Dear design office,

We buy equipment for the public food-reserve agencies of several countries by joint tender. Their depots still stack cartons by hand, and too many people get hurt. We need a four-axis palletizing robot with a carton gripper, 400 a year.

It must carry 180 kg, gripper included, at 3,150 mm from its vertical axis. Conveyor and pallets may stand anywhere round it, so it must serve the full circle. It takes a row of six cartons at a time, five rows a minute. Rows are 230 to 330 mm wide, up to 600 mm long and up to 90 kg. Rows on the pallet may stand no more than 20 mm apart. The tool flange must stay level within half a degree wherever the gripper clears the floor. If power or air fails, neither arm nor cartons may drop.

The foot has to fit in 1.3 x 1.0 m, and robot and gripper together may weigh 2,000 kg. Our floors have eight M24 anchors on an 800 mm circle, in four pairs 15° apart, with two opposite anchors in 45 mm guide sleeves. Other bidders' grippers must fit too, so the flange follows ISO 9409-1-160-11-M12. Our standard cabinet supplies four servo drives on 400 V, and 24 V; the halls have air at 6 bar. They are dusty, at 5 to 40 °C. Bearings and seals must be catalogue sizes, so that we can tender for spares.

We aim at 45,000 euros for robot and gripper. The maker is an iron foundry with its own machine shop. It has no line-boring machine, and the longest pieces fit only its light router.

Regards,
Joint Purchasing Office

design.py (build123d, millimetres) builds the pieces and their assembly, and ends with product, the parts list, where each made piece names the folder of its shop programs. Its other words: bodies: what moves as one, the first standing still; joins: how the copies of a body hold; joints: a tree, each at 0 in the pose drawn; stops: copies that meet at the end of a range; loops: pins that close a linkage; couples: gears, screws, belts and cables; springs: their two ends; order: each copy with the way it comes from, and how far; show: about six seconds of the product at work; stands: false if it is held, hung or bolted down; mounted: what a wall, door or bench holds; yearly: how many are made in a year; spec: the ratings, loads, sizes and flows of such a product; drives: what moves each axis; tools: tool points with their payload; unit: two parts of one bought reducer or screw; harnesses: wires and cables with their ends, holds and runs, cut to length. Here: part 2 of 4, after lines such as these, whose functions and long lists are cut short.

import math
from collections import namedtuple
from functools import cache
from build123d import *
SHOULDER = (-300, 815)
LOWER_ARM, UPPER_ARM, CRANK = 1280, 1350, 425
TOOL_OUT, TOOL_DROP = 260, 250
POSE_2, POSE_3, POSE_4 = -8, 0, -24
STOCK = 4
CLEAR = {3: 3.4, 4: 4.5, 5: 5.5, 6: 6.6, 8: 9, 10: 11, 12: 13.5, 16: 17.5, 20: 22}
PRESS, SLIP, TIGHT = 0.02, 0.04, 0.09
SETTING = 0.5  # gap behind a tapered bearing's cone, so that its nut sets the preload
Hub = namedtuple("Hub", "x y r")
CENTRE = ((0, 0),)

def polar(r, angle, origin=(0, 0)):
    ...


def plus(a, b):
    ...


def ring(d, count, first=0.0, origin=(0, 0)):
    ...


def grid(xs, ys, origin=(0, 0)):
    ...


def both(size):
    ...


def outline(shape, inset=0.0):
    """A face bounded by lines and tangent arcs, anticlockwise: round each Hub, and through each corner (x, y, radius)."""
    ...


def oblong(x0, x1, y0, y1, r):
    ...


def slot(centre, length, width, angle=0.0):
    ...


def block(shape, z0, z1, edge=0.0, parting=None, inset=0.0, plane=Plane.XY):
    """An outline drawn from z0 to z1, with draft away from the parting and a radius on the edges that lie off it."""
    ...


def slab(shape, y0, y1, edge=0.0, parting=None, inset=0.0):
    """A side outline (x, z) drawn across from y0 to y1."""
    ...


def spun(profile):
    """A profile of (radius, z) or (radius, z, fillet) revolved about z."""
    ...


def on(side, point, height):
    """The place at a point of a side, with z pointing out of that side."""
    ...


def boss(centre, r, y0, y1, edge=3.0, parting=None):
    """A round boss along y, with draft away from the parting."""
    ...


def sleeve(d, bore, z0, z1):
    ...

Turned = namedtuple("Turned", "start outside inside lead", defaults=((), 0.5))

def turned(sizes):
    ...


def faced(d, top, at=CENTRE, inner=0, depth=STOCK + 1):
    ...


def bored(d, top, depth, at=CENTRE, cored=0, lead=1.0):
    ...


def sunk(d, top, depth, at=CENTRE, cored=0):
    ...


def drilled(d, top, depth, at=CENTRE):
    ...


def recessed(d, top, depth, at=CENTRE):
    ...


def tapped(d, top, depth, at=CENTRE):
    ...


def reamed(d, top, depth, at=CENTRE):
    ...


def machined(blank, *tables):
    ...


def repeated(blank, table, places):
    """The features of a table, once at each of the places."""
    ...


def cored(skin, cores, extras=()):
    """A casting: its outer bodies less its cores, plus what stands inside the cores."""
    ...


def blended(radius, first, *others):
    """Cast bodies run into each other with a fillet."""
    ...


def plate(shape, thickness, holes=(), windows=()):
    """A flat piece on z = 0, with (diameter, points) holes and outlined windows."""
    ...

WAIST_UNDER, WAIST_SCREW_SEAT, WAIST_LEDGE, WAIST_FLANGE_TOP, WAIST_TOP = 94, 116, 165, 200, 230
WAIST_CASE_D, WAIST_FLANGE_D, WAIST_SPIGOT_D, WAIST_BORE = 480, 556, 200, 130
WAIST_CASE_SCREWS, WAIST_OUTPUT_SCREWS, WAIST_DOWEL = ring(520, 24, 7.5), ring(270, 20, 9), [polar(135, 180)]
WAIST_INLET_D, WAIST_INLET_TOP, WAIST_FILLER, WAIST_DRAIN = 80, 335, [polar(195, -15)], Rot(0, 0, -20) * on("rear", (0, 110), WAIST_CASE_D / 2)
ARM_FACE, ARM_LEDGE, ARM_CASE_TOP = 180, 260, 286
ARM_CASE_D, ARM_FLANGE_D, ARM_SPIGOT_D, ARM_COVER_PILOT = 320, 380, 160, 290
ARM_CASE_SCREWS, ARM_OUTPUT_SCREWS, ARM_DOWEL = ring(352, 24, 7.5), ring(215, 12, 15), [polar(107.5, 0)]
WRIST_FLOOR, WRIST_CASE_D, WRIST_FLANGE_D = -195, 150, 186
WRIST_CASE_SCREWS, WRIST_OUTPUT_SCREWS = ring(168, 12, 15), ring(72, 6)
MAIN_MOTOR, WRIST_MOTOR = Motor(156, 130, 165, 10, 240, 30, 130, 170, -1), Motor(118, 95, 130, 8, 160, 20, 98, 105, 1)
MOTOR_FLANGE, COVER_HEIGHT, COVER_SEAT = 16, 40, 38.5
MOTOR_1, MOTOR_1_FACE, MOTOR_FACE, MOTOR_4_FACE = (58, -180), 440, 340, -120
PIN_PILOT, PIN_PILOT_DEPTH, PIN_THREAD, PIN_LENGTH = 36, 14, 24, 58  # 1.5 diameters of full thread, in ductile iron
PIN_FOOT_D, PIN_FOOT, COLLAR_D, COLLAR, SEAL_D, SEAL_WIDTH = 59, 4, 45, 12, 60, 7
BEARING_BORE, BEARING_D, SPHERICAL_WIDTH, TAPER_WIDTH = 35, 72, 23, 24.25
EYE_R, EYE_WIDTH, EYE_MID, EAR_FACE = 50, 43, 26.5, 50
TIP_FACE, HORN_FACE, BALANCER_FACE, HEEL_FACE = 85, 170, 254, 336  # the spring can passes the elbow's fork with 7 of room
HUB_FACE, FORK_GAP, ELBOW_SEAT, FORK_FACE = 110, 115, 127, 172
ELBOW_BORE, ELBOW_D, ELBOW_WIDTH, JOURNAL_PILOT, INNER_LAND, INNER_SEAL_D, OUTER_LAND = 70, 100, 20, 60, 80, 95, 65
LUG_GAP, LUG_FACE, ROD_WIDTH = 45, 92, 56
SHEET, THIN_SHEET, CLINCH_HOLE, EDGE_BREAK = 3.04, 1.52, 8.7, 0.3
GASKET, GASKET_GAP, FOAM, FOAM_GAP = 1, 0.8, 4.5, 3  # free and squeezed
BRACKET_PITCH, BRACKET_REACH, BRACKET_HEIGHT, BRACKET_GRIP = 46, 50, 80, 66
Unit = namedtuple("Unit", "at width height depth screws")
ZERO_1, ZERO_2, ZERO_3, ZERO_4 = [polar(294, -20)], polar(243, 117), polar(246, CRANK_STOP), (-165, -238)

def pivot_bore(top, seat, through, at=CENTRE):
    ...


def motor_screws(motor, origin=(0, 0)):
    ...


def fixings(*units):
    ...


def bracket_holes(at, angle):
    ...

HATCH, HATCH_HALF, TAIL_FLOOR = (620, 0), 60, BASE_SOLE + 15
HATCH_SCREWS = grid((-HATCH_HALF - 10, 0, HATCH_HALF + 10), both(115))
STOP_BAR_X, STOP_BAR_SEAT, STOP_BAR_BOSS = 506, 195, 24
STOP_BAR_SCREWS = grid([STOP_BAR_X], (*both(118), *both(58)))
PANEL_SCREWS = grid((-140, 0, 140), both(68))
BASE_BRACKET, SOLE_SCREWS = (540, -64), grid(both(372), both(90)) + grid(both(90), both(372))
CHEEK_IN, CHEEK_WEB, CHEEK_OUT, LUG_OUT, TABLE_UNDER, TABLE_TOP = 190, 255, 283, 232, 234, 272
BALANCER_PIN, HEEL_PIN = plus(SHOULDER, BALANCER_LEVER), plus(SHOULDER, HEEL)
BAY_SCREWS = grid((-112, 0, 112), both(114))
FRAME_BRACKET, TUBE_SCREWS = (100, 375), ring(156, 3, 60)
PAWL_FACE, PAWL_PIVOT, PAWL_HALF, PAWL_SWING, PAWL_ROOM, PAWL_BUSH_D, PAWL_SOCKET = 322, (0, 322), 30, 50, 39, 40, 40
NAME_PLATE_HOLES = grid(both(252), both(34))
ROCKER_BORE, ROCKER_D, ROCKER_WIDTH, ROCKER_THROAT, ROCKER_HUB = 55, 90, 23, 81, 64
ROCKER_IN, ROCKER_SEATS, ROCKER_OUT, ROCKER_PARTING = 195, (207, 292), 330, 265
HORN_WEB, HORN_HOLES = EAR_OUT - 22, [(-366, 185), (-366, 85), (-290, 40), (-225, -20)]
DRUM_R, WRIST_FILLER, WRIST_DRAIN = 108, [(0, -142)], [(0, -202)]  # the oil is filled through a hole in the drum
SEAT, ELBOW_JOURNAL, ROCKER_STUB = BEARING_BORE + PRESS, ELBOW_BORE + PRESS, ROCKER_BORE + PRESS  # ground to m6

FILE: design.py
KEY, KEY_DEPTH = 22, 14  # hexagon socket by which the pins are tightened to 500 N m, and the rocker's journal to 1500 N m
FLATS, FLATS_AT, FLATS_LENGTH = 55, 218, 80  # by which the balancer's journal is tightened to 1500 N m


def bearing_end(face):
    """Bearing seat, relief, and M35 x 1.5 for a KM7 lock nut."""
    return [(SEAT, face + 31), (32.5, face + 35), (BEARING_BORE, face + 51)]


def journal(*end):
    nut = ELBOW_SEAT + ELBOW_WIDTH
    return Turned(48, [(36, 80), (33, 85), (JOURNAL_PILOT - SLIP, HUB_FACE), (INNER_SEAL_D - 3, FORK_GAP + 1), (INNER_LAND, ELBOW_SEAT - SETTING), (ELBOW_JOURNAL, nut - 3), (ELBOW_BORE - 3, nut + 1),
                       (ELBOW_BORE, nut + 14), *end], lead=1)


def key_pilot(sizes):
    return {"top": [drilled(KEY + 0.5, sizes.outside[-1][1], KEY_DEPTH + 3)]}


def keyed_pin(sizes):
    with BuildPart() as part:
        add(machined(turned(sizes), key_pilot(sizes)))
        with BuildSketch(Plane.XY.offset(sizes.outside[-1][1])):
            RegularPolygon(KEY / 2, 6, major_radius=False)
        extrude(amount=-KEY_DEPTH, mode=Mode.SUBTRACT)
    return part.part


PIVOT_PIN = Turned(-PIN_LENGTH, [(PIN_THREAD, -20), (19.5, -PIN_PILOT_DEPTH), (PIN_PILOT - SLIP, 0), (PIN_FOOT_D, PIN_FOOT), (COLLAR_D, COLLAR), *bearing_end(0)], lead=1)
BALANCER_JOURNAL = journal((OUTER_LAND, BALANCER_FACE), (COLLAR_D, BALANCER_FACE + COLLAR), *bearing_end(BALANCER_FACE))
# The rocker's stub ends in M55 x 2 for a KM11 lock nut; at its filleted root the links' 9 kN at full reach and 0.5 g give 85 MPa
ROCKER_NUT_AT, STUB_FILLET = ROCKER_SEATS[1] + ROCKER_WIDTH, 1.5
ROCKER_JOURNAL = journal((OUTER_LAND, ROCKER_SEATS[0]), (ROCKER_STUB, ROCKER_NUT_AT - 4), (ROCKER_BORE - 3, ROCKER_NUT_AT), (ROCKER_BORE, ROCKER_NUT_AT + 14))
ROCKER_CAP = Turned(ROCKER_NUT_AT + 1, [(ROCKER_D - PRESS + TIGHT, ROCKER_OUT), (116, ROCKER_OUT + 7)], [(80, ROCKER_OUT + 3), (0, ROCKER_OUT + 7)], 1)
PIVOT_CAP = Turned(35, [(BEARING_D - PRESS + TIGHT, 48), (2 * EYE_R - 2, 56)], [(62, 53), (0, 56)], 1)
LINK_CAP = Turned(PIVOT_CAP.start, [PIVOT_CAP.outside[0], (2 * EYE_R - 2, 52), (80, 60), (44, 63)], [PIVOT_CAP.inside[0], (0, 63)], 1)
LINK_CAP_HOLES = {"top": [drilled(7, 60, 3, ring(68, 4, 45))]}
ROD_SEAT = LUG_FACE - 6
ROD_PIN = Turned(-70, [(SEAT, SPHERICAL_WIDTH / 2), (COLLAR_D - SLIP, ROD_SEAT), (64, LUG_FACE)], lead=1)
ROD_PIN_HOLES = {"bottom": [tapped(12, 70, 26)], "top": [tapped(12, LUG_FACE, 20)]}
PIN_RETAINER = Turned(SPHERICAL_WIDTH / 2, [(COLLAR_D - SLIP, ROD_SEAT), (64, LUG_FACE)], [(35.1, 72), (0, LUG_FACE)])
RETAINER_HOLES = {"top": [sunk(20, LUG_FACE, 12), drilled(CLEAR[12], LUG_FACE, 22)]}
SEAL_RING = Turned(SPHERICAL_WIDTH / 2, [(BEARING_D - PRESS + TIGHT, ROD_WIDTH / 2), (84, ROD_WIDTH / 2 + 6)], [(SEAL_D, ROD_WIDTH / 2 + 6)])


def make_pivot_pin():
    return keyed_pin(PIVOT_PIN)


def make_balancer_journal():
    return cored([keyed_pin(BALANCER_JOURNAL)], [on(side, (0, FLATS_AT), FLATS / 2) * plate(oblong(-40, 40, *both(FLATS_LENGTH / 2), 1), 10) for side in ("near", "far")])


def make_rocker_journal():
    with BuildPart() as part:
        add(keyed_pin(ROCKER_JOURNAL))
        fillet(part.edges().filter_by(GeomType.CIRCLE).sort_by_distance((0, 0, ROCKER_SEATS[0]))[0], STUB_FILLET)
    return part.part


def make_rocker_cap():
    return turned(ROCKER_CAP)


def make_link_cap():
    return machined(turned(LINK_CAP), LINK_CAP_HOLES)


def make_pivot_cap():
    return turned(PIVOT_CAP)


def make_rod_pin():
    return machined(turned(ROD_PIN), ROD_PIN_HOLES)


def make_pin_retainer():
    return machined(turned(PIN_RETAINER), RETAINER_HOLES)


def make_seal_ring():
    return turned(SEAL_RING)


# ---------------------------------------------------------------- levelling links; an eye has its cap toward +y and its neck along +x
LINK_D, LINK_WALL, LINK_NECK = 38.1, 3.175, 100
UPPER_LINK_VENT, LOWER_LINK_VENT = ({"near": [drilled(5, LINK_D / 2, 40, [(0, length - LINK_NECK - 35)])]} for length in (UPPER_ARM, LOWER_ARM))
EYE_CUTS = {"near": [faced(104, EYE_WIDTH / 2)], "far": [faced(104, EYE_WIDTH / 2), *pivot_bore(EYE_WIDTH / 2, EYE_WIDTH - SEAL_WIDTH, EYE_WIDTH + 0.5)]}


def eye_boss():
    return boss((0, 0), EYE_R, -EYE_WIDTH / 2 - STOCK, EYE_WIDTH / 2 + STOCK, 2)


def link_eye_casting():
    return blended(3, eye_boss(), Rot(0, 90, 0) * spun([(0, 0), (20.5, 0), (20.5, LINK_NECK - 2), (16.5, LINK_NECK), (15.5, LINK_NECK), (15.5, LINK_NECK + 18, 3), (0, LINK_NECK + 23)]))


def make_link_eye():
    return machined(link_eye_casting(), EYE_CUTS)


def make_upper_link_tube():
    return machined(sleeve(LINK_D, LINK_D - 2 * LINK_WALL, LINK_NECK, UPPER_ARM - LINK_NECK), UPPER_LINK_VENT)


def make_lower_link_tube():
    return machined(sleeve(LINK_D, LINK_D - 2 * LINK_WALL, LINK_NECK, LOWER_ARM - LINK_NECK), LOWER_LINK_VENT)


# ---------------------------------------------------------------- balancer: origin on the elbow, hanging down z
ELBOW = polar(LOWER_ARM, 90 + POSE_2, SHOULDER)
WRIST = polar(UPPER_ARM, 180 + POSE_3, ELBOW)
BALANCER_LENGTH = math.dist(ELBOW, BALANCER_PIN)
CAN_D, CAN_WALL, CAN_TOP, TUBE_TOP, TUBE_END, CAN_END, SPRING_FLOOR = 203.2, 6.35, -56, -68, -759, -765, -747
CAN_BORE = CAN_D - 2 * CAN_WALL  # drawn tube, greased inside
CAN_PLUG = CAN_BORE - 1.8  # the plugs and the piston ring enter the narrowest tube
PULL_ROD_D, PULL_ROD_LENGTH, ROD_NECK, BUSH_D, BUSH_LENGTH, SPRING_PILOT = 70, 820, 85, 80, 30, 110  # wipers and bushes of 70 x 80 are listed
PISTON_D, PISTON_TOP, PISTON_SEAT, PISTON_SCREW_SEAT = 186, 16, -20, -5  # heights from the face that the springs press on
PISTON_AT = ROD_NECK + PULL_ROD_LENGTH - PISTON_SEAT - BALANCER_LENGTH
GUIDE_THICKNESS, GUIDE_HUB = 6, 12
SPRING_LENGTH = (PISTON_AT - SPRING_FLOOR - GUIDE_THICKNESS) / 2
Spring = namedtuple("Spring", "outer wire coils free hand")
# Together they pull 6.7 kN with the arm upright and 16.3 kN at 85 degrees; over that stroke their shear stress rises from 285 to 650 and from 260 to 685 MPa.
# With ground ends, 28 stay free between their coils (EN 13906)
OUTER_SPRING, INNER_SPRING = Spring(186, 19, 7, 421, "right"), Spring(144, 16, 8.75, 400, "left")
BALANCER_LID = Turned(TUBE_TOP - 4, [(CAN_PLUG, TUBE_TOP), (CAN_D, CAN_TOP)], lead=2)
# Two M12 x 150 screws in the lid's plugged threads push the piston down, and hold the unit at length while it is fitted or taken off
JACKING = [(62, 50), (-62, -50)]
LID_HOLES = {"top": [tapped(12, CAN_TOP, 24, JACKING)]}
# The rod is guided by the end wall's two bushes and by the piston's ring, 350 apart or more; the gap between the bushes holds grease
WIPER, GREASE_GAP = 7, 6
END_WALL_TOP = CAN_END + 2 * BUSH_LENGTH + GREASE_GAP
END_WALL = Turned(CAN_END - WIPER, [(98, CAN_END), (CAN_D, TUBE_END), (CAN_PLUG, SPRING_FLOOR), (SPRING_PILOT, END_WALL_TOP)], [(BUSH_D, END_WALL_TOP)], 1)
RING_GROOVE, RING_AT, RING_WIDTH = CAN_PLUG - 8, 3, 10
# A nipple feeds the groove of each balancer bearing, and a third the rod's bushes; the other pivots are packed for life
LUG_NIPPLE, EYE_NIPPLE = on("top", (0, -3), 64), Rot(0, -50, 0) * on("rear", (-3, 0), EYE_R)
BUSH_NIPPLE = on("bottom", (58, 0), -CAN_END) * Rot(0, 29, 0) * Pos(0, 0, -2)
GREASE_HOLES, BUSH_GREASE_WAY = {"top": [tapped(6, 0, 8), drilled(4, 0, 30)]}, {"top": [recessed(12, 6, 4.8), tapped(6, 0, 10), drilled(5, 0, 40)]}
PISTON = Turned(PISTON_SEAT - 10, [(SPRING_PILOT, 0), (PISTON_D, RING_AT), (RING_GROOVE, RING_AT + RING_WIDTH), (PISTON_D, PISTON_TOP)], [(PULL_ROD_D + 0.1, PISTON_SEAT), (0, PISTON_TOP)])
PISTON_HOLES = {"top": [sunk(33, PISTON_TOP, PISTON_TOP - PISTON_SCREW_SEAT), drilled(CLEAR[20], PISTON_TOP, PISTON_TOP - PISTON_SEAT + 1)]}
GUIDE_PLATE = Turned(-GUIDE_HUB, [(SPRING_PILOT, 0), (PISTON_D, GUIDE_THICKNESS), (SPRING_PILOT, BUSH_LENGTH - GUIDE_HUB)], [(BUSH_D, BUSH_LENGTH - GUIDE_HUB)], 1)
GUIDE_BUSH = Turned(0, [(BUSH_D + TIGHT, BUSH_LENGTH)], [(PULL_ROD_D + 0.3, BUSH_LENGTH)], 1)
# The rod is held by two flats while the piston's screw and the eye on its stud are tightened to 500 N m: 100 kN or more, six times the pull
STUD_D, STUD_LENGTH, STUD_IN_EYE, ROD_KEY, ROD_KEY_LENGTH = 24, 70, 30, 60, 22
PULL_ROD_HOLES = {"top": [tapped(20, 0, 44)], "bottom": [tapped(STUD_D, PULL_ROD_LENGTH, STUD_LENGTH - STUD_IN_EYE + 6)]}
ROD_EYE_CUTS = {**{side: [sunk(104, EYE_WIDTH / 2 + 20, 20), *cuts[1:]] for side, cuts in EYE_CUTS.items()},
                "rear": [faced(76, ROD_NECK), tapped(STUD_D, ROD_NECK, STUD_IN_EYE + 5)]}


def balancer_lug_casting():
    return blended(2, eye_boss(), slab([(-96, CAN_TOP, 6), (96, CAN_TOP, 6), Hub(0, 8, 56)], -19, 19, 4))


def make_balancer_lug():
    return repeated(machined(balancer_lug_casting(), EYE_CUTS), GREASE_HOLES, [LUG_NIPPLE])


def make_balancer_lid():
    return machined(turned(BALANCER_LID), LID_HOLES)


def make_balancer_tube():
    return sleeve(CAN_D, CAN_BORE, TUBE_END, TUBE_TOP)


def make_end_wall():
    return repeated(turned(END_WALL), BUSH_GREASE_WAY, [BUSH_NIPPLE])


def make_piston():
    return machined(turned(PISTON), PISTON_HOLES)


def make_guide_plate():
    return turned(GUIDE_PLATE)


def make_guide_bush():
    return turned(GUIDE_BUSH)


def make_pull_rod():
    flats = [on(side, (0, -PULL_ROD_LENGTH), ROD_KEY / 2) * plate(oblong(-40, 40, *both(ROD_KEY_LENGTH), 1), 10) for side in ("rear", "front")]
    return machined(cored([sleeve(PULL_ROD_D, 0, -PULL_ROD_LENGTH, 0)], flats), PULL_ROD_HOLES)


def rod_eye_casting():
    return cored([eye_boss(), Rot(0, 90, 0) * spun([(0, 30), (20, 30), (36, 46, 8), (36, ROD_NECK + 1.6), (0, ROD_NECK + STOCK + 0.4)])], [])


def make_rod_eye():
    return repeated(machined(rod_eye_casting(), ROD_EYE_CUTS), GREASE_HOLES, [EYE_NIPPLE])


def make_outer_spring():
    return sleeve(OUTER_SPRING.outer, OUTER_SPRING.outer - 2 * OUTER_SPRING.wire, 0, SPRING_LENGTH)


def make_inner_spring():
    return sleeve(INNER_SPRING.outer, INNER_SPRING.outer - 2 * INNER_SPRING.wire, 0, SPRING_LENGTH)


# Output diameter, where its two main bearings and its seals start, and their section
Reducer = namedtuple("Reducer", "d bearings seals section")
WAIST_REDUCER, ARM_REDUCER, WRIST_REDUCER = Reducer(440, (116, 176), (202, 96), 14), Reducer(270, (208, 252), (194,), 16), Reducer(110, (-196, -160), (-212,), 12)
PINION_D, WRIST_PINION_D, ARM_OUTPUT_TOP, WRIST_OUTPUT_FACE = 44, 30, 272, -217
# The waist's pinion runs in two 6206 bearings of its own, just above the mesh; a jaw coupling brings it the motor's torque and no side force
INPUT_BEARING, INPUT_BEARINGS, INPUT_SEAL = (30, 62, 16), (236, 306), 326
COUPLING_D, COUPLING_HUB, COUPLING_GAP, COUPLING_JAW = 65, 31, 20, 18
COUPLING_AT = MOTOR_1_FACE - 8 - COUPLING_HUB - COUPLING_GAP / 2
# Each hub slides onto its keyed shaft and is clamped by a screw across its slit, so that no bearing takes a pressing force
HUB_SLIT, HUB_SCREW, HUB_SCREW_SEAT = 2, (-23, (COUPLING_GAP + COUPLING_HUB) / 2), 10
COUPLING_HOLES = {"near": [sunk(14, COUPLING_D / 2, COUPLING_D / 2 - HUB_SCREW_SEAT, [HUB_SCREW]), sunk(CLEAR[8], HUB_SCREW_SEAT, HUB_SCREW_SEAT, [HUB_SCREW]), tapped(8, -HUB_SLIT / 2, 26, [HUB_SCREW])]}
# The spigot centres each output, and a diamond pin clocks it: its two lands point along the bolt circle, so its hole may lie 0.12 further in or out.
# Its head is short enough to pass between the frame's cheeks
DOWEL_D, DOWEL_SHANK, DOWEL_HEAD, DOWEL_LAND, DOWEL_RELIEF = 12, 16, 8, 2.5, 1


def make_main_bearing(reducer):
    return sleeve(reducer.d + 2 * reducer.section, reducer.d + 0.06, 0, reducer.section)


def make_output_seal(reducer):
    return make_seal(reducer.d, reducer.d + 20, 8, lip=1)


def reducer_case(reducer, profile, holes):
    seats = [sleeve(reducer.d + 2 * reducer.section, 0, z, z + reducer.section) for z in reducer.bearings]
    return machined(cored([spun(profile)], [seats + [sleeve(reducer.d + 20, 0, z, z + 8) for z in reducer.seals]]), holes)


def make_waist_reducer_case():
    r, body, flange = WAIST_REDUCER.d / 2 + 1, (WAIST_CASE_D - 0.1) / 2, WAIST_FLANGE_D / 2
    case = reducer_case(WAIST_REDUCER, [(r, WAIST_UNDER), (body, WAIST_UNDER), (body, WAIST_LEDGE), (flange, WAIST_LEDGE), (flange, WAIST_FLANGE_TOP), (body, WAIST_FLANGE_TOP), (body, 214), (r, 214)],
                        {"top": [drilled(CLEAR[16], WAIST_FLANGE_TOP, 36, WAIST_CASE_SCREWS)]})
    return repeated(case, {"top": [drilled(7, 0, 20)]}, [WAIST_DRAIN])


LOOP_BRACKET, LOOP_ANGLE = 183, -50
WAIST_OUTPUT_HOLES = {"top": [drilled(CLEAR[16], WAIST_TOP, WAIST_TOP - WAIST_SCREW_SEAT, WAIST_OUTPUT_SCREWS), sunk(12.05, WAIST_TOP, 16, WAIST_DOWEL), tapped(16, WAIST_TOP, 26, WAIST_FILLER),
                              sunk(INPUT_BEARING[1], WAIST_INLET_TOP, WAIST_INLET_TOP - INPUT_BEARINGS[0], [MOTOR_1]), sunk(PINION_D + 2, INPUT_BEARINGS[0], 40, [MOTOR_1])],
                      "bottom": [sunk(26, -WAIST_UNDER, WAIST_SCREW_SEAT - WAIST_UNDER, WAIST_OUTPUT_SCREWS), tapped(8, -WAIST_UNDER, 16, bracket_holes(polar(LOOP_BRACKET, LOOP_ANGLE), LOOP_ANGLE))],
                      "rear": [drilled(7, WAIST_REDUCER.d / 2, 32, [(WAIST_FILLER[0][1], 198)])]}


def make_waist_reducer_output():
    return machined(cored([sleeve(WAIST_REDUCER.d, WAIST_BORE, WAIST_UNDER, WAIST_TOP), sleeve(WAIST_SPIGOT_D - SLIP, WAIST_BORE, WAIST_TOP, WAIST_TOP + 6),
                           Pos(*MOTOR_1) * sleeve(WAIST_INLET_D, 0, WAIST_TOP - 10, WAIST_INLET_TOP)], []), WAIST_OUTPUT_HOLES)


def make_waist_pinion():
    shoulder = 2 * COUPLING_AT - MOTOR_1_FACE
    return cored([turned(Turned(200, [(PINION_D, INPUT_BEARINGS[0] - 4), (36, INPUT_BEARINGS[0] - 0.1), (INPUT_BEARING[0], shoulder)])), Pos(0, 0, shoulder - 0.5) * Rot(180, 0, 0) * shaft_end(MAIN_MOTOR)], [])


def make_waist_input_bearing():
    bore, d, width = INPUT_BEARING
    return sleeve(d, bore + 0.06, 0, width)


def coupling_jaws():
    """The four jaws of the upper hub; z = 0 in the middle of the coupling."""
    jaw = plate([(*polar(r, a), 1) for r, a in ((17, 10), (32, 10), (32, 35), (17, 35))], COUPLING_JAW)
    return [Pos(0, 0, COUPLING_GAP / 2 - COUPLING_JAW) * Rot(0, 0, a) * jaw for a in range(0, 360, 90)]


def make_coupling_hub():
    bore = Pos(0, 0, MOTOR_1_FACE - COUPLING_AT) * shaft_end(MAIN_MOTOR, -SLIP / 2)
    slit = Solid.make_box(COUPLING_D, HUB_SLIT, COUPLING_D, Plane((-COUPLING_D, -HUB_SLIT / 2, 0)))
    return machined(cored([sleeve(COUPLING_D, 0, COUPLING_GAP / 2, COUPLING_GAP / 2 + COUPLING_HUB), coupling_jaws()], [bore, slit]), COUPLING_HOLES)


def make_coupling_spider():
    return cored([sleeve(COUPLING_D - 4, 28, *both(COUPLING_GAP / 2))], [coupling_jaws(), [Rot(180, 0, 0) * jaw for jaw in coupling_jaws()]])


def make_output_dowel():
    """z = 0 where the head leaves the casting; x points along the radius of the bolt circle."""
    r, land = DOWEL_D / 2, DOWEL_LAND / 2
    with BuildPart() as part:
        add(turned(Turned(-DOWEL_SHANK, [(DOWEL_D + PRESS, 0), (DOWEL_D - 2 * DOWEL_RELIEF, DOWEL_RELIEF), (DOWEL_D, DOWEL_HEAD)])))
        with BuildSketch():
            Polygon((land, r), (0.75 * r, 0), (land, -r), (DOWEL_D, -r), (DOWEL_D, r), align=None)
            mirror(about=Plane.YZ)
        extrude(amount=DOWEL_HEAD, mode=Mode.SUBTRACT)
    return part.part


def make_arm_reducer_case():
    r, body, flange, pilot, top = ARM_REDUCER.d / 2 + 1, (ARM_CASE_D - 0.1) / 2, ARM_FLANGE_D / 2, (ARM_COVER_PILOT - SLIP) / 2, ARM_CASE_TOP
    return reducer_case(ARM_REDUCER, [(r, 192), (body, 192), (body, ARM_LEDGE), (flange, ARM_LEDGE), (flange, top), (154, top), (154, top - GROOVE), (149.5, top - GROOVE), (149.5, top),
                                      (pilot, top), (pilot, top + 6), (r, top + 6)], {"top": [drilled(CLEAR[12], top, 27, ARM_CASE_SCREWS)]})


def make_arm_reducer_output():
    return machined(turned(Turned(ARM_FACE - 6, [(ARM_SPIGOT_D - SLIP, ARM_FACE), (ARM_REDUCER.d, ARM_OUTPUT_TOP)])),
                    {"top": [drilled(CLEAR[16], ARM_OUTPUT_TOP, 93, ARM_OUTPUT_SCREWS), sunk(PINION_D + 2, ARM_OUTPUT_TOP, 37)], "bottom": [sunk(12.05, -ARM_FACE, 16, ARM_DOWEL)]})


WRIST_CASE_UNDER, WRIST_PORTS = WRIST_FLOOR - 18, ((WRIST_FILLER, WRIST_CASE_D / 2), (WRIST_DRAIN, WRIST_FLANGE_D / 2))
WRIST_CASE_HOLES = {"top": [tapped(8, MOTOR_4_FACE, 18, motor_screws(WRIST_MOTOR)), drilled(CLEAR[8], WRIST_FLOOR, 19, WRIST_CASE_SCREWS)],
                    "front": [cut for at, top in WRIST_PORTS for cut in (tapped(10, top, 12, at), drilled(4, top, top - 45, at))]}
WRIST_OUTPUT_HOLES = {"bottom": [tapped(10, -WRIST_OUTPUT_FACE, 20, WRIST_OUTPUT_SCREWS)], "top": [sunk(WRIST_PINION_D + 2, -144, 26)]}


def make_wrist_reducer_case():
    r, body, flange, pilot = WRIST_REDUCER.d / 2 + 1, (WRIST_CASE_D - SLIP) / 2, WRIST_FLANGE_D / 2, WRIST_MOTOR.pilot / 2
    return reducer_case(WRIST_REDUCER, [(r, WRIST_CASE_UNDER), (flange, WRIST_CASE_UNDER), (flange, WRIST_FLOOR), (body, WRIST_FLOOR), (body, MOTOR_4_FACE), (pilot, MOTOR_4_FACE), (pilot, -142), (r, -142)],
                        WRIST_CASE_HOLES)


def make_wrist_reducer_output():
    return machined(sleeve(WRIST_REDUCER.d - SLIP, 0, WRIST_OUTPUT_FACE, -144), WRIST_OUTPUT_HOLES)


def shaft_end(motor, under=0.0):
    """The keyed end of a motor's shaft."""
    length = 1.3 * motor.shaft
    return cored([sleeve(motor.shaft - under, 0, -length, 0), Solid.make_box(motor.shaft / 2 + 2.5, 6, length - 8, Plane((0, -3, -length)))], [])


def make_pinion(motor, d, length):
    return cored([sleeve(d, 0, -length, -8)], [shaft_end(motor, PRESS)])


# ---------------------------------------------------------------- bought servo motors: z = 0 on the flange (IEC 60072 on the main ones)
GROOVE = 2.4  # for O-rings of 3 mm cord
MOTOR_BEARING_WIDTH, BRAKE_LENGTH = 14, 32
MOTOR_SEAL = 5  # section of the shaft seal that keeps the gear's oil from the winding and the brake


def motor_outline(motor):
    half, flat = motor.square / 2, round(0.33 * motor.square)
    return [(x, y, 14) for x, y in ((half, -flat), (half, flat), (flat, half), (-flat, half), (-half, flat), (-half, -flat), (-flat, -half), (flat, -half))]


def cover_screws(motor):
    return grid(both(motor.square / 2 - 13), both(round(0.21 * motor.square)))


def motor_sockets(motor):
    """The mouths of the power and the resolver socket."""
    return [(x, -motor.square / 2 - motor.square // 8, motor.socket) for x in both(motor.square // 9)]


def motor_holes(motor):
    return {"top": [tapped(5, motor.length, 14, cover_screws(motor)), drilled(CLEAR[motor.screw], MOTOR_FLANGE, MOTOR_FLANGE + 1, motor_screws(motor))]}


def rear_bearing(motor):
    return motor.length - BRAKE_LENGTH - MOTOR_BEARING_WIDTH


def make_motor_case(motor):
    seat, seal, rear, out = motor.shaft + 1, motor.shaft / 2 + MOTOR_SEAL, rear_bearing(motor), 2 * (motor.square // 8)
    box_from, box_to = sorted((motor.socket - motor.way * 10, motor.socket - motor.way * 62))
    with BuildPart() as part:
        extrude(outline(motor_outline(motor)), motor.length)
        add([Pos(0, 0, MOTOR_FLANGE) * plate(slot(polar(motor.circle / 2 + 15, a), 36 + 2 * motor.screw, 6 + 2 * motor.screw, a), motor.length) for a in range(45, 360, 90)], mode=Mode.SUBTRACT)
        add(sleeve(motor.pilot - SLIP, 0, -4, 0))
        add(Pos(0, -motor.square / 2, box_from) * plate(oblong(-out, out, -out, 4, 5), box_to - box_from))
        add([Pos(*p) * sleeve(out - 10, 0, *sorted((0, -12 * motor.way))) for p in motor_sockets(motor)])
        add(spun([(0, -4), (seal, -4), (seal, 2), (seat, 2), (seat, 16), (motor.stator / 2, 16), (motor.stator / 2, rear), (seat, rear), (seat, rear + MOTOR_BEARING_WIDTH),
                  (0.42 * motor.stator, rear + MOTOR_BEARING_WIDTH), (0.42 * motor.stator, motor.length), (0, motor.length)]), mode=Mode.SUBTRACT)
        add(sleeve(motor.pilot + 13, motor.pilot + 4, -1, GROOVE), mode=Mode.SUBTRACT)
    return machined(part.part, motor_holes(motor))

def make_motor_stator(motor):
    with BuildPart() as part:
        with BuildSketch(Plane.XY.offset(22)):
            Circle(motor.stator / 2)
            Circle(0.29 * motor.stator, mode=Mode.SUBTRACT)
            with PolarLocations(0.375 * motor.stator, 12):
                Rectangle(0.12 * motor.stator, 0.08 * motor.stator, mode=Mode.SUBTRACT)
        extrude(amount=rear_bearing(motor) - 28)
    return part.part


def make_motor_rotor(motor):
    rear, shaft = rear_bearing(motor), motor.shaft
    return cored([turned(Turned(0, [(shaft, 16.1), (shaft + 6, 24), (0.58 * motor.stator - 2, rear - 8), (shaft + 6, rear - 0.1), (shaft, motor.length), (shaft - 6, motor.length + 20)])), shaft_end(motor)], [])


def make_motor_bearing(motor):
    return sleeve(2 * motor.shaft + 2, motor.shaft + 0.06, 0, MOTOR_BEARING_WIDTH)


def make_motor_seal(motor):
    return Pos(0, 0, -4) * make_seal(motor.shaft, motor.shaft + 2 * MOTOR_SEAL, MOTOR_SEAL, lip=1)


def make_motor_brake(motor):
    return sleeve(0.84 * motor.stator, motor.shaft + 1, motor.length - BRAKE_LENGTH, motor.length)


def make_motor_resolver(motor):
    return sleeve(52, motor.shaft - 5, motor.length + 1, motor.length + 20) + sleeve(64, motor.shaft + 2, motor.length, motor.length + 3)


def motor_room(motor):
    """The diameter of the room over the brake, which stays clear of the channels for the flange screws."""
    return round(0.9 * motor.stator)


def motor_cover_room(motor):
    r = motor_room(motor) / 2
    return spun([(0, -20), (r - 0.5, -20), (r, -STOCK), (r - 1, COVER_HEIGHT - 6, 6), (0, COVER_HEIGHT - 6)])


def motor_cover_casting(motor):
    return cored([block(motor_outline(motor), -STOCK, COVER_HEIGHT, 6, parting=-STOCK)], [motor_cover_room(motor)])


def motor_cover_cuts(motor):
    return {"bottom": [faced(round(1.22 * motor.square), 0, inner=70), drilled(CLEAR[5], 0, COVER_HEIGHT, cover_screws(motor))],
            "top": [sunk(10, COVER_HEIGHT, COVER_HEIGHT - COVER_SEAT, cover_screws(motor))]}


def motor_gasket(motor):
    return motor_outline(motor), GASKET, [(CLEAR[5], cover_screws(motor)), (motor_room(motor), CENTRE)]


def make_motor_gasket():
    return plate(*motor_gasket(MAIN_MOTOR))


def make_wrist_motor_gasket():
    return plate(*motor_gasket(WRIST_MOTOR))


def make_motor_cover():
    return machined(motor_cover_casting(MAIN_MOTOR), motor_cover_cuts(MAIN_MOTOR))


def make_wrist_motor_cover():
    return machined(motor_cover_casting(WRIST_MOTOR), motor_cover_cuts(WRIST_MOTOR))


# ---------------------------------------------------------------- covers, cable ways and stops
CABLE_TUBE = Turned(WAIST_UNDER - 2, [(WAIST_BORE - 4, TABLE_TOP), (174, TABLE_TOP + 10)], [(112, TABLE_TOP + 10)], 3)
CABLE_TUBE_HOLES = {"top": [drilled(CLEAR[6], TABLE_TOP + 10, 13, TUBE_SCREWS)]}
BRACKET_HALF, BRACKET_HEEL, BEND_R, TIE_SLOT = 15, -33, 4, (44, 52)
BRACKET_NUTS, GUARD_NUTS = bracket_holes((0, 0), 0), grid([0], both(35))
GUARD_R, GUARD_HALF, GUARD_FLANGE, GUARD_ANGLE = 66, 56, 22, 170
GUARD_HOLE_ANGLE, GUARD_HOLE_Y = 160, 15
GUARD_HOLE = Pos(GUARD_FLANGE, GUARD_HOLE_Y, GUARD_R + SHEET) * Rot(0, 180 - GUARD_HOLE_ANGLE, 0) * Pos(0, 0, GUARD_R)
PANEL_SOCKETS = {"power": ((0, 0), 50), "signal": ((-62, 16), 25), "user": ((62, 20), 25), "air": ((58, -24), 18), "oil": ((-104, -4), 18)}
EARTH_STUD, SOCKET_NECK = (-62, -28), 10
Board = namedtuple("Board", "at length width")
MEASUREMENT_BOARD, BRAKE_BOARD, STANDOFF, BATTERY_AT = Board((10, 42), 150, 90), Board((25, -48), 120, 70), 10, (-75, -48)
BOARD_THICKNESS, BOARD_CORNER, SWITCH_HEIGHT = 1.6, 2, 5
BUTTONS, BATTERY_SCREWS = grid((-39, -13, 13, 39), [-18]), grid([0], both(34))
USER_BOX = (-422, 210)
BUTTON_GUARD, BUTTON_GUARD_SCREWS = 6.35, grid(both(70), [-18])
# The waist's stop: a pad on the base's bar swings the pawl against an ear, and meets its upright flank 1.3 degrees past 180 either way. The pad takes the
# drive's 25 kN; in a crash at full speed the bar's stem bends at about 120 kN, takes 10 kJ and is replaced, so that the castings are spared
STOP_PLATE, PAWL_NECK, PAWL_FLANK = 38.1, 88, 44
STEM_TIP, STEM_HALF, STEM_ROOT_HALF = 314, 18, 28
STOP_PAD = Unit((PAWL_FACE + 19, STOP_BAR_SEAT + 19), 50, 48, 22, grid(both(15), [0]))
STOP_PADS = [on(side, STOP_PAD.at, STEM_HALF) for side in ("near", "far")]
STOP_BAR_HOLES = {"top": [drilled(CLEAR[16], STOP_PLATE, 40, STOP_BAR_SCREWS)],
                  **{side: [tapped(6, STEM_HALF, 12, [(x, z - STOP_BAR_SEAT) for x, z in fixings(STOP_PAD)])] for side in ("near", "far")}}
PAWL_CUTS = {"top": [bored(PAWL_BUSH_D + 0.3, STOP_PLATE, STOP_PLATE + 1)]}
PAWL_BUSH = Turned(-PAWL_SOCKET, [(PAWL_BUSH_D - SLIP, PAWL_ROOM + 0.5), (54, PAWL_ROOM + 8)], lead=1)
PAWL_BUSH_HOLES = {"top": [drilled(CLEAR[12], PAWL_ROOM + 8, PAWL_ROOM + PAWL_SOCKET + 9)]}


def make_cable_tube():
    return machined(turned(CABLE_TUBE), CABLE_TUBE_HOLES)


def clinch_holes(points):
    return [Pos(*p) * sleeve(CLINCH_HOLE, 0, -1, SHEET + 1) for p in points]


def make_cable_bracket():
    inside = BRACKET_REACH - SHEET
    with BuildPart() as part:
        with BuildSketch(Plane.XZ) as section:
            Polygon((BRACKET_HEEL, 0), (BRACKET_REACH, 0), (BRACKET_REACH, BRACKET_HEIGHT), (inside, BRACKET_HEIGHT), (inside, SHEET), (BRACKET_HEEL, SHEET), align=None)
            fillet(section.vertices().sort_by_distance((inside, SHEET))[0], BEND_R)
            fillet(section.vertices().sort_by_distance((BRACKET_REACH, 0))[0], BEND_R + SHEET)
        extrude(amount=BRACKET_HALF, both=True)
        extrude(Plane.YZ * outline(oblong(-7, 7, *TIE_SLOT, 2)), BRACKET_REACH, mode=Mode.SUBTRACT)
    return cored([part.part], [clinch_holes(BRACKET_NUTS)])


def make_harness_guard():
    with BuildPart() as part:
        Box(2 * GUARD_FLANGE, 2 * GUARD_HALF, SHEET, align=(Align.CENTER, Align.CENTER, Align.MIN))
        revolve(part.faces().sort_by(Axis.X)[-1], Axis((GUARD_FLANGE, 0, GUARD_R + SHEET), (0, -1, 0)), GUARD_ANGLE)
        add(GUARD_HOLE * sleeve(7, 0, -2, SHEET + 2), mode=Mode.SUBTRACT)
    return cored([part.part], [clinch_holes(GUARD_NUTS)])


def make_connector_plate():
    return plate(oblong(-156, 156, -82, 82, 14), SHEET, [(CLEAR[6], [*PANEL_SCREWS, EARTH_STUD]), *[(d + 0.4, [at]) for at, d in PANEL_SOCKETS.values()]])


def make_bottom_plate():
    return plate([(x, y, 40) for x, y in ((390, -116), (390, 116), (116, 390), (-116, 390), (-390, 116), (-390, -116), (-116, -390), (116, -390))], SHEET, [(CLEAR[6], SOLE_SCREWS)])


def make_base_cover():
    return plate(oblong(*both(HATCH_HALF + 23), -130, 130, 16), SHEET, [(CLEAR[6], HATCH_SCREWS)])


def board_holes(board):
    return grid(both(board.length / 2 - 5), both(board.width / 2 - 5))


BOARD_COVER = oblong(-126, 126, -125, 125, 14)
BOARD_GASKET = (BOARD_COVER, FOAM, [(9.4, BAY_SCREWS)], [oblong(-114, 114, -104, 104, 14)])
BOARD_POSTS = [plus(board.at, p) for board in (MEASUREMENT_BOARD, BRAKE_BOARD) for p in board_holes(board)]


def make_board_gasket():
    return plate(*BOARD_GASKET)


def make_board_cover():
    return plate(BOARD_COVER, SHEET, [(CLEAR[6], BAY_SCREWS), (CLEAR[3], BOARD_POSTS + [plus(BATTERY_AT, p) for p in BATTERY_SCREWS]),
                                      (14, [plus(BRAKE_BOARD.at, p) for p in BUTTONS]), (CLEAR[5], [plus(BRAKE_BOARD.at, p) for p in BUTTON_GUARD_SCREWS])])


BUTTON_GUARD_THREADS = {"top": [tapped(5, BUTTON_GUARD, 9, BUTTON_GUARD_SCREWS)]}


def button_guard_blank():  # the brake buttons lie sunk in it, so that only a finger works them
    return plate(oblong(-78, 78, -41, 0, 8), BUTTON_GUARD, [(20, BUTTONS), (8, board_holes(BRAKE_BOARD)[::2])])


def make_button_guard():
    return machined(button_guard_blank(), BUTTON_GUARD_THREADS)


def bare_board(board):
    return plate(oblong(*both(board.length / 2), *both(board.width / 2), BOARD_CORNER), BOARD_THICKNESS, [(3.2, board_holes(board))])


def make_measurement_board():
    return bare_board(MEASUREMENT_BOARD)


def make_brake_board():
    return bare_board(BRAKE_BOARD)


def make_name_plate():
    return plate(oblong(-266, 266, -48, 48, 6), THIN_SHEET, [(CLEAR[5], NAME_PLATE_HOLES)])


USER_BOX_SCREWS, USER_TIE = grid([0], both(38)), (-405, 62)
USER_PLATE_THREADS = {"top": [tapped(6, 6.35, 10, [*HORN_HOLES[:2], USER_TIE, *[plus(USER_BOX, p) for p in USER_BOX_SCREWS]])]}


def user_plate_blank():
    return plate([(-425, 40, 20), (-348, 50, 8), (-352, 200, 30), (-370, 282, 8), (-464, 282, 8), (-456, 90, 80)], 6.35, [(8, [(-398, 137), (-383, 117), (-403, 102)])])


def make_user_plate():
    return machined(user_plate_blank(), USER_PLATE_THREADS)


def stop_pawl_blank():
    x, y = polar(PAWL_FLANK, PAWL_SWING - 90, (PAWL_HALF, -PAWL_NECK))
    return plate([(0, -134, 150), (x, y, 5), (PAWL_HALF, -PAWL_NECK, 10), Hub(0, 0, PAWL_HALF), (-PAWL_HALF, -PAWL_NECK, 10), (-x, y, 5)], STOP_PLATE)


def make_stop_pawl():
    return machined(stop_pawl_blank(), PAWL_CUTS)


def make_pawl_bush():
    return machined(turned(PAWL_BUSH), PAWL_BUSH_HOLES)


def stop_bar_blank():
    front, back = STOP_BAR_X - STOP_BAR_BOSS, STOP_BAR_X + STOP_BAR_BOSS
    half = [(back, 142, 10), (front, 142, 10), (front, STEM_ROOT_HALF, 16), (STEM_TIP + 60, STEM_HALF, 100), (STEM_TIP, STEM_HALF, 2)]
    return plate(half + [(x, -y, r) for x, y, r in reversed(half)], STOP_PLATE)


def make_stop_bar():
    return machined(stop_bar_blank(), STOP_BAR_HOLES)


# ---------------------------------------------------------------- tool flange and gripper: z = 0 on the tool face (ISO 9409-1-160-11-M12)
TOOL_THREADS, TOOL_DOWEL, TOOL_PILOT, TOOL_RECESS = ring(160, 12)[1:], [(80, 0)], 100, 8
# Six screws hold the gripper on the flange; two more and three dowels make it one unit, centred and clocked
TOOL_SCREWS, STACK_SCREWS, FOOT_DOWELS = TOOL_THREADS[::2], ring(160, 2, 120), ring(160, 2)
FLANGE_HEIGHT, FLANGE_SEAT, FLANGE_SCREW_SEAT, DISC_UNDER, TRAY_FLOOR = 25, TOOL_DROP + WRIST_OUTPUT_FACE, 19, -22, -122
TOOL_FLANGE = Turned(0, [(200, FLANGE_HEIGHT), (130, FLANGE_SEAT + 3)], [(TOOL_PILOT, TOOL_RECESS), (40, FLANGE_SEAT), (WRIST_REDUCER.d, FLANGE_SEAT + 3)], 1)
TOOL_FLANGE_CUTS = {"bottom": [sunk(18, -TOOL_RECESS, FLANGE_SCREW_SEAT - TOOL_RECESS, WRIST_OUTPUT_SCREWS)]}
TOOL_FLANGE_HOLES = {"bottom": [tapped(12, 0, 30, TOOL_THREADS), reamed(12, 0, 14, TOOL_DOWEL), drilled(CLEAR[10], -FLANGE_SCREW_SEAT, 16, WRIST_OUTPUT_SCREWS)],
                     "front": [reamed(6, 100, 8, [(0, TOOL_DROP + ZERO_4[1])])]}
CENTRING_DISC = Turned(DISC_UNDER, [(200, 0), (TOOL_PILOT - SLIP, 6)], [(TOOL_PILOT, DISC_UNDER + 7), (91, 6)], 1)
CENTRING_DISC_HOLES = {"top": [drilled(14, 0, 27, TOOL_SCREWS), drilled(12.1, 0, 24, TOOL_DOWEL), tapped(12, 0, 26, STACK_SCREWS)]}
ADAPTER = Turned(TRAY_FLOOR, [(190, DISC_UNDER), (TOOL_PILOT - SLIP, DISC_UNDER + 6)], [(130, DISC_UNDER - 14), (88, DISC_UNDER + 6)], 1)
ADAPTER_HOLES = {"top": [drilled(14, DISC_UNDER, 105, TOOL_SCREWS + STACK_SCREWS), reamed(12, DISC_UNDER, 18, TOOL_DOWEL)], "bottom": [reamed(10, -TRAY_FLOOR, 16, FOOT_DOWELS)]}
TRAY_R, TRAY_HEIGHT, TRAY_PORT, TRAY_PORT_ANGLE = 350, 78, slot((0, 36), 76, 40), -60
SPARE_PORT_D, SPARE_PORT_Z, SPARE_PORTS = 25, 36, (-27, -168)  # closed by blind grommets
MAIN_THICKNESS, MAIN_HALF = 15.88, (352, 274)
MAIN_UNDER = TRAY_FLOOR - THIN_SHEET - MAIN_THICKNESS
# Two cylinders draw the near jaw toward a fixed blade. Beside the cartons the blade and its pad are 15.5 thick, and go down next to the row
# that was set before
JAW_STROKE = 80
RAIL_HALF, RAIL_WIDTH, RAIL_HEIGHT, RAIL_Y, RAIL_Z = 345, 45, 90, 225, -272
RAIL_OUT, RAIL_IN, RAIL_TOP = RAIL_Y + RAIL_WIDTH / 2, RAIL_Y - RAIL_WIDTH / 2, RAIL_Z + RAIL_HEIGHT / 2
JAW_PLATE, JAW_TOP, JAW_BOTTOM, PAD = 12.7, RAIL_TOP - 3, -405, 6
# Each shaft runs in two bearings, which take the clamp's moment as a pair of forces of 0.8 kN, and stands on its hanger in a wide socket
SHAFT_D, SHAFT_LENGTH, SHAFT_X, GUIDE_Y, CYLINDER_X, CYLINDER_Y, AXIS_DROP = 25.4, 425, both(310), (-62, 118), both(135), -10, 38
GUIDES, SOCKET_FLOOR = grid(SHAFT_X, GUIDE_Y), 6
AXIS_Z = MAIN_UNDER - AXIS_DROP
HANGER_HALF, HANGER_HOLES = 36, grid(both(20), both(RAIL_HEIGHT / 4), (0, RAIL_Z))
RAIL_BOLTS = [plus((x, 0), p) for x in (*SHAFT_X, 0) for p in HANGER_HOLES]
STAYS, STAY_R, STAY_HEIGHT, STAY_ENDS = grid((-245, 0, 245), [RAIL_Z - RAIL_HEIGHT / 2 - 30]), 30, 43, grid(both(68), [0])
STAY_SEAT = 18
STAY_BOLTS = [plus(stay, p) for stay in STAYS for p in STAY_ENDS]
GUIDE_SCREWS, CYLINDER_FEET = grid(both(30), both(50)), (46, 78)
JAW_SCREWS = [plus(at, p) for at in GUIDES for p in GUIDE_SCREWS] + [p for x in CYLINDER_X for p in grid(*map(both, CYLINDER_FEET), (x, CYLINDER_Y))]
# The blade hangs on three angles, which have three places under the main plate: for cartons of 208 to 288 as drawn, 248 to 328, and 288 to 368
BLADE, BLADE_BACK, BLADE_HALF, BLADE_STEP = 9.53, 120, 255, 40
ANGLE_LEG, ANGLE_WALL, ANGLE_HALF, ANGLES = 88.9, 12.7, 50, grid((-200, 0, 200), [BLADE_BACK])
ANGLE_PLACES = [grid(both(36), [22 + k * BLADE_STEP]) for k in range(4)]
ANGLE_SCREWS, ANGLE_BOLTS = ANGLE_PLACES[0] + ANGLE_PLACES[1], grid(both(16), (32, 74))
BLADE_BOLTS = [(x + along, MAIN_UNDER - down) for x, y in ANGLES for along, down in ANGLE_BOLTS]
SIDE_PLATE = 6.35
VALVE_PLATE_SCREWS, BOX_PLATE_SCREWS = (grid(places, [MAIN_UNDER + MAIN_THICKNESS / 2]) for places in ((-25, 150, 320), (-225, -45)))
MANIFOLD, CHECK_VALVE, REGULATOR = Unit((150, -240), 160, 130, 36, grid(both(70), [0])), Unit((-2, -262), 76, 96, 20, grid(both(24), [32])), Unit((275, -215), 40, 50, 40, grid(both(11), [14]))
SENSOR_BOX, DISTRIBUTOR, CARTON_SENSOR = Unit((-140, -250), 200, 180, 84, grid(both(80), [0])), Unit((175, -222), 60, 64, 70, grid([0], both(24))), Unit((-240, 0), 30, 60, 40, grid([0], both(20)))
USER_UNIT = Unit(USER_BOX, 64, 100, 62, USER_BOX_SCREWS)
TRAY_TIES, UNDER_TIE = [(-215, -22), (-60, -250)], (-180, -165)
TRAY_SCREWS = TRAY_TIES + [plus(DISTRIBUTOR.at, p) for p in DISTRIBUTOR.screws]
EDGE_TIES = grid((-250, -110, -180), [MAIN_UNDER + MAIN_THICKNESS / 2])


def make_tool_flange():
    return machined(turned(TOOL_FLANGE), TOOL_FLANGE_CUTS, TOOL_FLANGE_HOLES)


def make_centring_disc():
    return machined(turned(CENTRING_DISC), CENTRING_DISC_HOLES)


def make_adapter():
    return machined(turned(ADAPTER), ADAPTER_HOLES)


def tray_floor_blank():
    with BuildPart() as part:
        with BuildSketch():
            Circle(TRAY_R + 2)
            Circle(60, mode=Mode.SUBTRACT)
            for d, points in ((14, TOOL_SCREWS + STACK_SCREWS), (CLEAR[10], FOOT_DOWELS), (CLEAR[6], TRAY_SCREWS)):
                with Locations(*points):
                    Circle(d / 2, mode=Mode.SUBTRACT)
        extrude(amount=THIN_SHEET)
    return part.part


def make_tray_floor():
    with BuildPart() as part:
        add(tray_floor_blank())
        chamfer(part.edges().filter_by(GeomType.CIRCLE).sort_by(SortBy.RADIUS)[-4:], EDGE_BREAK)
    return part.part


def make_tray_wall():
    with BuildPart() as part:
        add(sleeve(2 * TRAY_R, 2 * (TRAY_R - THIN_SHEET), 0, TRAY_HEIGHT))
        chamfer(part.edges().group_by(Axis.Z)[-1], EDGE_BREAK)
        extrude(Rot(0, 0, TRAY_PORT_ANGLE) * (Plane.YZ * outline(TRAY_PORT)), TRAY_R + 1, mode=Mode.SUBTRACT)
        add([Rot(0, 0, angle) * on("rear", (0, SPARE_PORT_Z), TRAY_R) * sleeve(SPARE_PORT_D, 0, -5, 1) for angle in SPARE_PORTS], mode=Mode.SUBTRACT)
    return part.part


MAIN_PLATE_THREADS = {
    "top": [tapped(8, MAIN_THICKNESS, 20, JAW_SCREWS + [plus(at, p) for at in ANGLES for row in ANGLE_PLACES for p in row]), tapped(6, MAIN_THICKNESS, 19, [*TRAY_SCREWS, UNDER_TIE, *fixings(CARTON_SENSOR)]),
            drilled(14, MAIN_THICKNESS, 21, TOOL_SCREWS + STACK_SCREWS), drilled(10.1, MAIN_THICKNESS, 20, FOOT_DOWELS)],
    "near": [tapped(6, MAIN_HALF[1], 14, [(x, MAIN_THICKNESS / 2) for x, z in VALVE_PLATE_SCREWS + EDGE_TIES])],
    "front": [tapped(6, MAIN_HALF[0], 14, [(y, MAIN_THICKNESS / 2) for y, z in BOX_PLATE_SCREWS])],
}


def main_plate_blank():
    windows = [oblong(x - 55, x + 55, y - 32, y + 32, 20) for x, y in grid((-270, -140, 40, 280), [-218])] + [oblong(x - 36, x + 36, 150, 250, 20) for x in both(100)]
    return plate(oblong(*both(MAIN_HALF[0]), *both(MAIN_HALF[1]), 12), MAIN_THICKNESS, windows=windows)


def make_main_plate():
    return machined(main_plate_blank(), MAIN_PLATE_THREADS)


def rail_section():
    """The outline and the voids of a 45 x 90 profile with slots of 10, as (y, z)."""
    groove = [(-5, 0), (-5, 5), (-10, 5), (-10, 8), (-6, 12.5), (6, 12.5), (10, 8), (10, 5), (5, 5), (5, 0)]
    w, h = RAIL_WIDTH / 2, RAIL_HEIGHT / 2
    half = [(w, 2 - h), *[(w - deep, z + along) for z in both(h / 2) for along, deep in groove], (w, h - 2), (w - 2, h), *[(-along, h - deep) for along, deep in groove], (2 - w, h)]
    void = [(18, -8), (18, 8), (10, 8), (5, 13), (-5, 13), (-10, 8), (-18, 8), (-18, -8), (-10, -8), (-5, -13), (5, -13), (10, -8)]
    return half + [(-y, -z) for y, z in half], [void, *[ring(11, 8, 22.5, (0, z)) for z in both(h / 2)]]


RAIL_HOLES = {"near": [drilled(CLEAR[8], 10, 24, [(x, z - RAIL_Z) for x, z in RAIL_BOLTS])]}


def make_rail():
    border, voids = rail_section()
    with BuildPart() as part:
        with BuildSketch(Plane.YZ):
            Polygon(*border, align=None)
            for void in voids:
                Polygon(*void, align=None, mode=Mode.SUBTRACT)
        extrude(amount=RAIL_HALF, both=True)
    return machined(part.part, RAIL_HOLES)


HANGER_DRILLING = {"top": [drilled(CLEAR[8], JAW_PLATE, 16, HANGER_HOLES), drilled(CLEAR[10], JAW_PLATE, 17, [(0, AXIS_Z)])]}


def hanger_blank():
    under = RAIL_TOP - RAIL_HEIGHT
    return plate([(-HANGER_HALF, under, 5), (HANGER_HALF, under, 5), (HANGER_HALF, RAIL_TOP, 20), Hub(0, AXIS_Z, 30), (-HANGER_HALF, RAIL_TOP, 20)], JAW_PLATE)


def make_hanger():
    return machined(hanger_blank(), HANGER_DRILLING)


RAIL_PLATE_DRILLING = {"top": HANGER_DRILLING["top"][:1]}


def rail_plate_blank():
    return plate(oblong(*both(HANGER_HALF), RAIL_TOP - RAIL_HEIGHT, RAIL_TOP, 5), JAW_PLATE)


def make_rail_plate():
    return machined(rail_plate_blank(), RAIL_PLATE_DRILLING)


PAD_OUTLINE = oblong(5 - RAIL_HALF, RAIL_HALF - 5, JAW_BOTTOM + 5, RAIL_TOP - 12, 12)
CLAMP_PLATE_THREADS = {"top": [tapped(8, JAW_PLATE, 16, RAIL_BOLTS), tapped(12, JAW_PLATE, 17, STAY_BOLTS), drilled(CLEAR[10], JAW_PLATE, 17, grid(CYLINDER_X, [AXIS_Z]))]}


def clamp_plate_blank():
    ears = [p for x in reversed(CYLINDER_X) for p in ((x + 30, JAW_TOP, 10), Hub(x, AXIS_Z, 20), (x - 30, JAW_TOP, 10))]
    *corners, last = oblong(*both(RAIL_HALF), JAW_BOTTOM, JAW_TOP, 16)
    return plate([*corners, *ears, last], JAW_PLATE)


def make_clamp_plate():
    return machined(clamp_plate_blank(), CLAMP_PLATE_THREADS)


def make_clamp_pad():
    return plate(PAD_OUTLINE, PAD)


BLADE_HOLES = {"top": [drilled(CLEAR[8], BLADE, 12, BLADE_BOLTS)]}
ANGLE_HOLES = {"bottom": [drilled(CLEAR[8], 0, ANGLE_WALL + 2, ANGLE_SCREWS)], "near": [drilled(CLEAR[8], 0, ANGLE_WALL + 2, ANGLE_BOLTS)]}


def fixed_blade_blank():
    head = [(BLADE_HALF, JAW_TOP, 10), (BLADE_HALF, MAIN_UNDER - 2, 8)]
    *corners, last = oblong(*both(RAIL_HALF), JAW_BOTTOM, JAW_TOP, 16)
    return plate([*corners, *head, *[(-x, z, r) for x, z, r in reversed(head)], last], BLADE)


def make_fixed_blade():
    return machined(fixed_blade_blank(), BLADE_HOLES)


def make_blade_angle():
    with BuildPart() as part:
        with BuildSketch(Plane.YZ):
            Rectangle(ANGLE_LEG, ANGLE_WALL, align=Align.MIN)
            Rectangle(ANGLE_WALL, ANGLE_LEG, align=Align.MIN)
        extrude(amount=ANGLE_HALF, both=True)
    return machined(part.part, ANGLE_HOLES)


STAY_CUTS = {"bottom": [faced(2 * STAY_R + 4, 0, [*STAY_ENDS, *grid(both(23), [0])]), drilled(CLEAR[12], 0, STAY_SEAT + 1, STAY_ENDS)]}


def plate_stay_casting():
    ends = [Pos(*p) * spun([(0, -STOCK), (STAY_R, -STOCK), (STAY_R - 2, STAY_HEIGHT, 6), (0, STAY_HEIGHT)]) for p in STAY_ENDS]
    wells = [Pos(*p) * spun([(0, STAY_SEAT), (12, STAY_SEAT, 2), (13.5, STAY_HEIGHT + 1), (0, STAY_HEIGHT + 1)]) for p in STAY_ENDS]
    return cored([block(oblong(STAY_ENDS[0][0], STAY_ENDS[1][0], -6, 18, 8), -STOCK, 34, 5, parting=-STOCK), ends], [wells])


def make_plate_stay():
    return machined(plate_stay_casting(), STAY_CUTS)


GUIDE_SHAFT_HOLES = {"top": [tapped(10, 0, 22)]}
SHAFT_SOCKET = Turned(-36, [(50, 0)])
SHAFT_SOCKET_HOLES, SHAFT_SOCKET_CUTS = {"top": [drilled(CLEAR[10], 0, SOCKET_FLOOR + 2)]}, {"bottom": [bored(SHAFT_D - 0.03, -SHAFT_SOCKET.start, -SHAFT_SOCKET.start - SOCKET_FLOOR)]}


def make_guide_shaft():
    return machined(sleeve(SHAFT_D, 0, -SHAFT_LENGTH, 0), GUIDE_SHAFT_HOLES)


def make_shaft_socket():
    return machined(turned(SHAFT_SOCKET), SHAFT_SOCKET_HOLES, SHAFT_SOCKET_CUTS)


VALVE_PLATE_THREADS = {"top": [tapped(6, SIDE_PLATE, 10, fixings(MANIFOLD, CHECK_VALVE, REGULATOR))]}
BOX_PLATE_THREADS = {"top": [tapped(6, SIDE_PLATE, 10, fixings(SENSOR_BOX))]}


def valve_plate_blank():
    return plate(oblong(-45, 335, -318, MAIN_UNDER + MAIN_THICKNESS - 1, 8), SIDE_PLATE, [(CLEAR[6], VALVE_PLATE_SCREWS)])


def make_valve_plate():
    return machined(valve_plate_blank(), VALVE_PLATE_THREADS)


def box_plate_blank():
    return plate(oblong(-250, -25, -345, MAIN_UNDER + MAIN_THICKNESS - 1, 8), SIDE_PLATE, [(CLEAR[6], BOX_PLATE_SCREWS)])


def make_box_plate():
    return machined(box_plate_blank(), BOX_PLATE_THREADS)


# ---------------------------------------------------------------- other bought parts
UNIT_FOOT, TIE_MOUNT_FOOT, TIE_MOUNT_HEIGHT, TIE_OFFSET = 6, 4, 10, 20
CYLINDER_BORE, CYLINDER_SQUARE, CYLINDER_HALF, PORT_OUT = 50, 65, 93, 42
CYLINDER_PORTS, CYLINDER_SWITCH = grid(both(55), [-24]), (-44, -20, -50)  # the ports come out on both flanks, and the outer pair is plugged
VALVE_ROWS, VALVE_COLUMNS, FITTING = (45, -5, -45), (-50, -30, -10, 10, 30, 50), 14  # rows: open, clamp, and a second outlet of open
PILOT_PORTS = grid(both(18), [-28])


def make_unit(unit, fittings=(), extras=()):
    """A box with two sunk fixing holes and push-in fittings on its face."""
    with BuildPart() as part:
        extrude(outline(oblong(*both(unit.width / 2), *both(unit.height / 2), 5)), unit.depth)
        chamfer(part.edges().group_by(Axis.Z)[-1], 2)
        for body in (*[Pos(*p) * sleeve(13, 8, unit.depth, unit.depth + FITTING) for p in fittings], *extras):
            add(body)
    return machined(part.part, {"top": [sunk(13, unit.depth, unit.depth - UNIT_FOOT, unit.screws), drilled(CLEAR[6], UNIT_FOOT, UNIT_FOOT, unit.screws)]})


def make_valve_manifold():
    seams = [Solid.make_box(1.5, MANIFOLD.height, 4, Plane((x - 0.75, -MANIFOLD.height / 2, MANIFOLD.depth - 3))) for x in range(-60, 61, 20)]
    return cored([make_unit(MANIFOLD, grid(VALVE_COLUMNS, VALVE_ROWS))], [seams])


def make_sensor_box():
    return make_unit(SENSOR_BOX, extras=[on("rear", (-70, z), SENSOR_BOX.width / 2) * make_hexagon(22, 10, 9) for z in (26, 58)])


def make_regulator():
    return cored([make_unit(REGULATOR), Pos(0, 0, 21) * Rot(90, 0, 0) * spun([(0, 20), (17, 20), (17, 95, 10), (4, 95), (4, 105), (0, 105)])], [])


def make_linear_bearing():
    with BuildPart() as part:
        extrude(Plane.XZ * outline([(-22, -AXIS_DROP - 24, 8), (22, -AXIS_DROP - 24, 8), (22, -12, 1), (38, -12, 1), (38, 0, 1), (-38, 0, 1), (-38, -12, 1), (-22, -12, 1)]), 65, both=True)
        add(on("near", (0, -AXIS_DROP), 0) * sleeve(SHAFT_D + 0.06, 0, -66, 66), mode=Mode.SUBTRACT)
    return machined(part.part, {"top": [drilled(CLEAR[8], 0, 13, GUIDE_SCREWS)]})


CYLINDER_ROD_HOLES = {"top": [tapped(10, 0, 26)]}
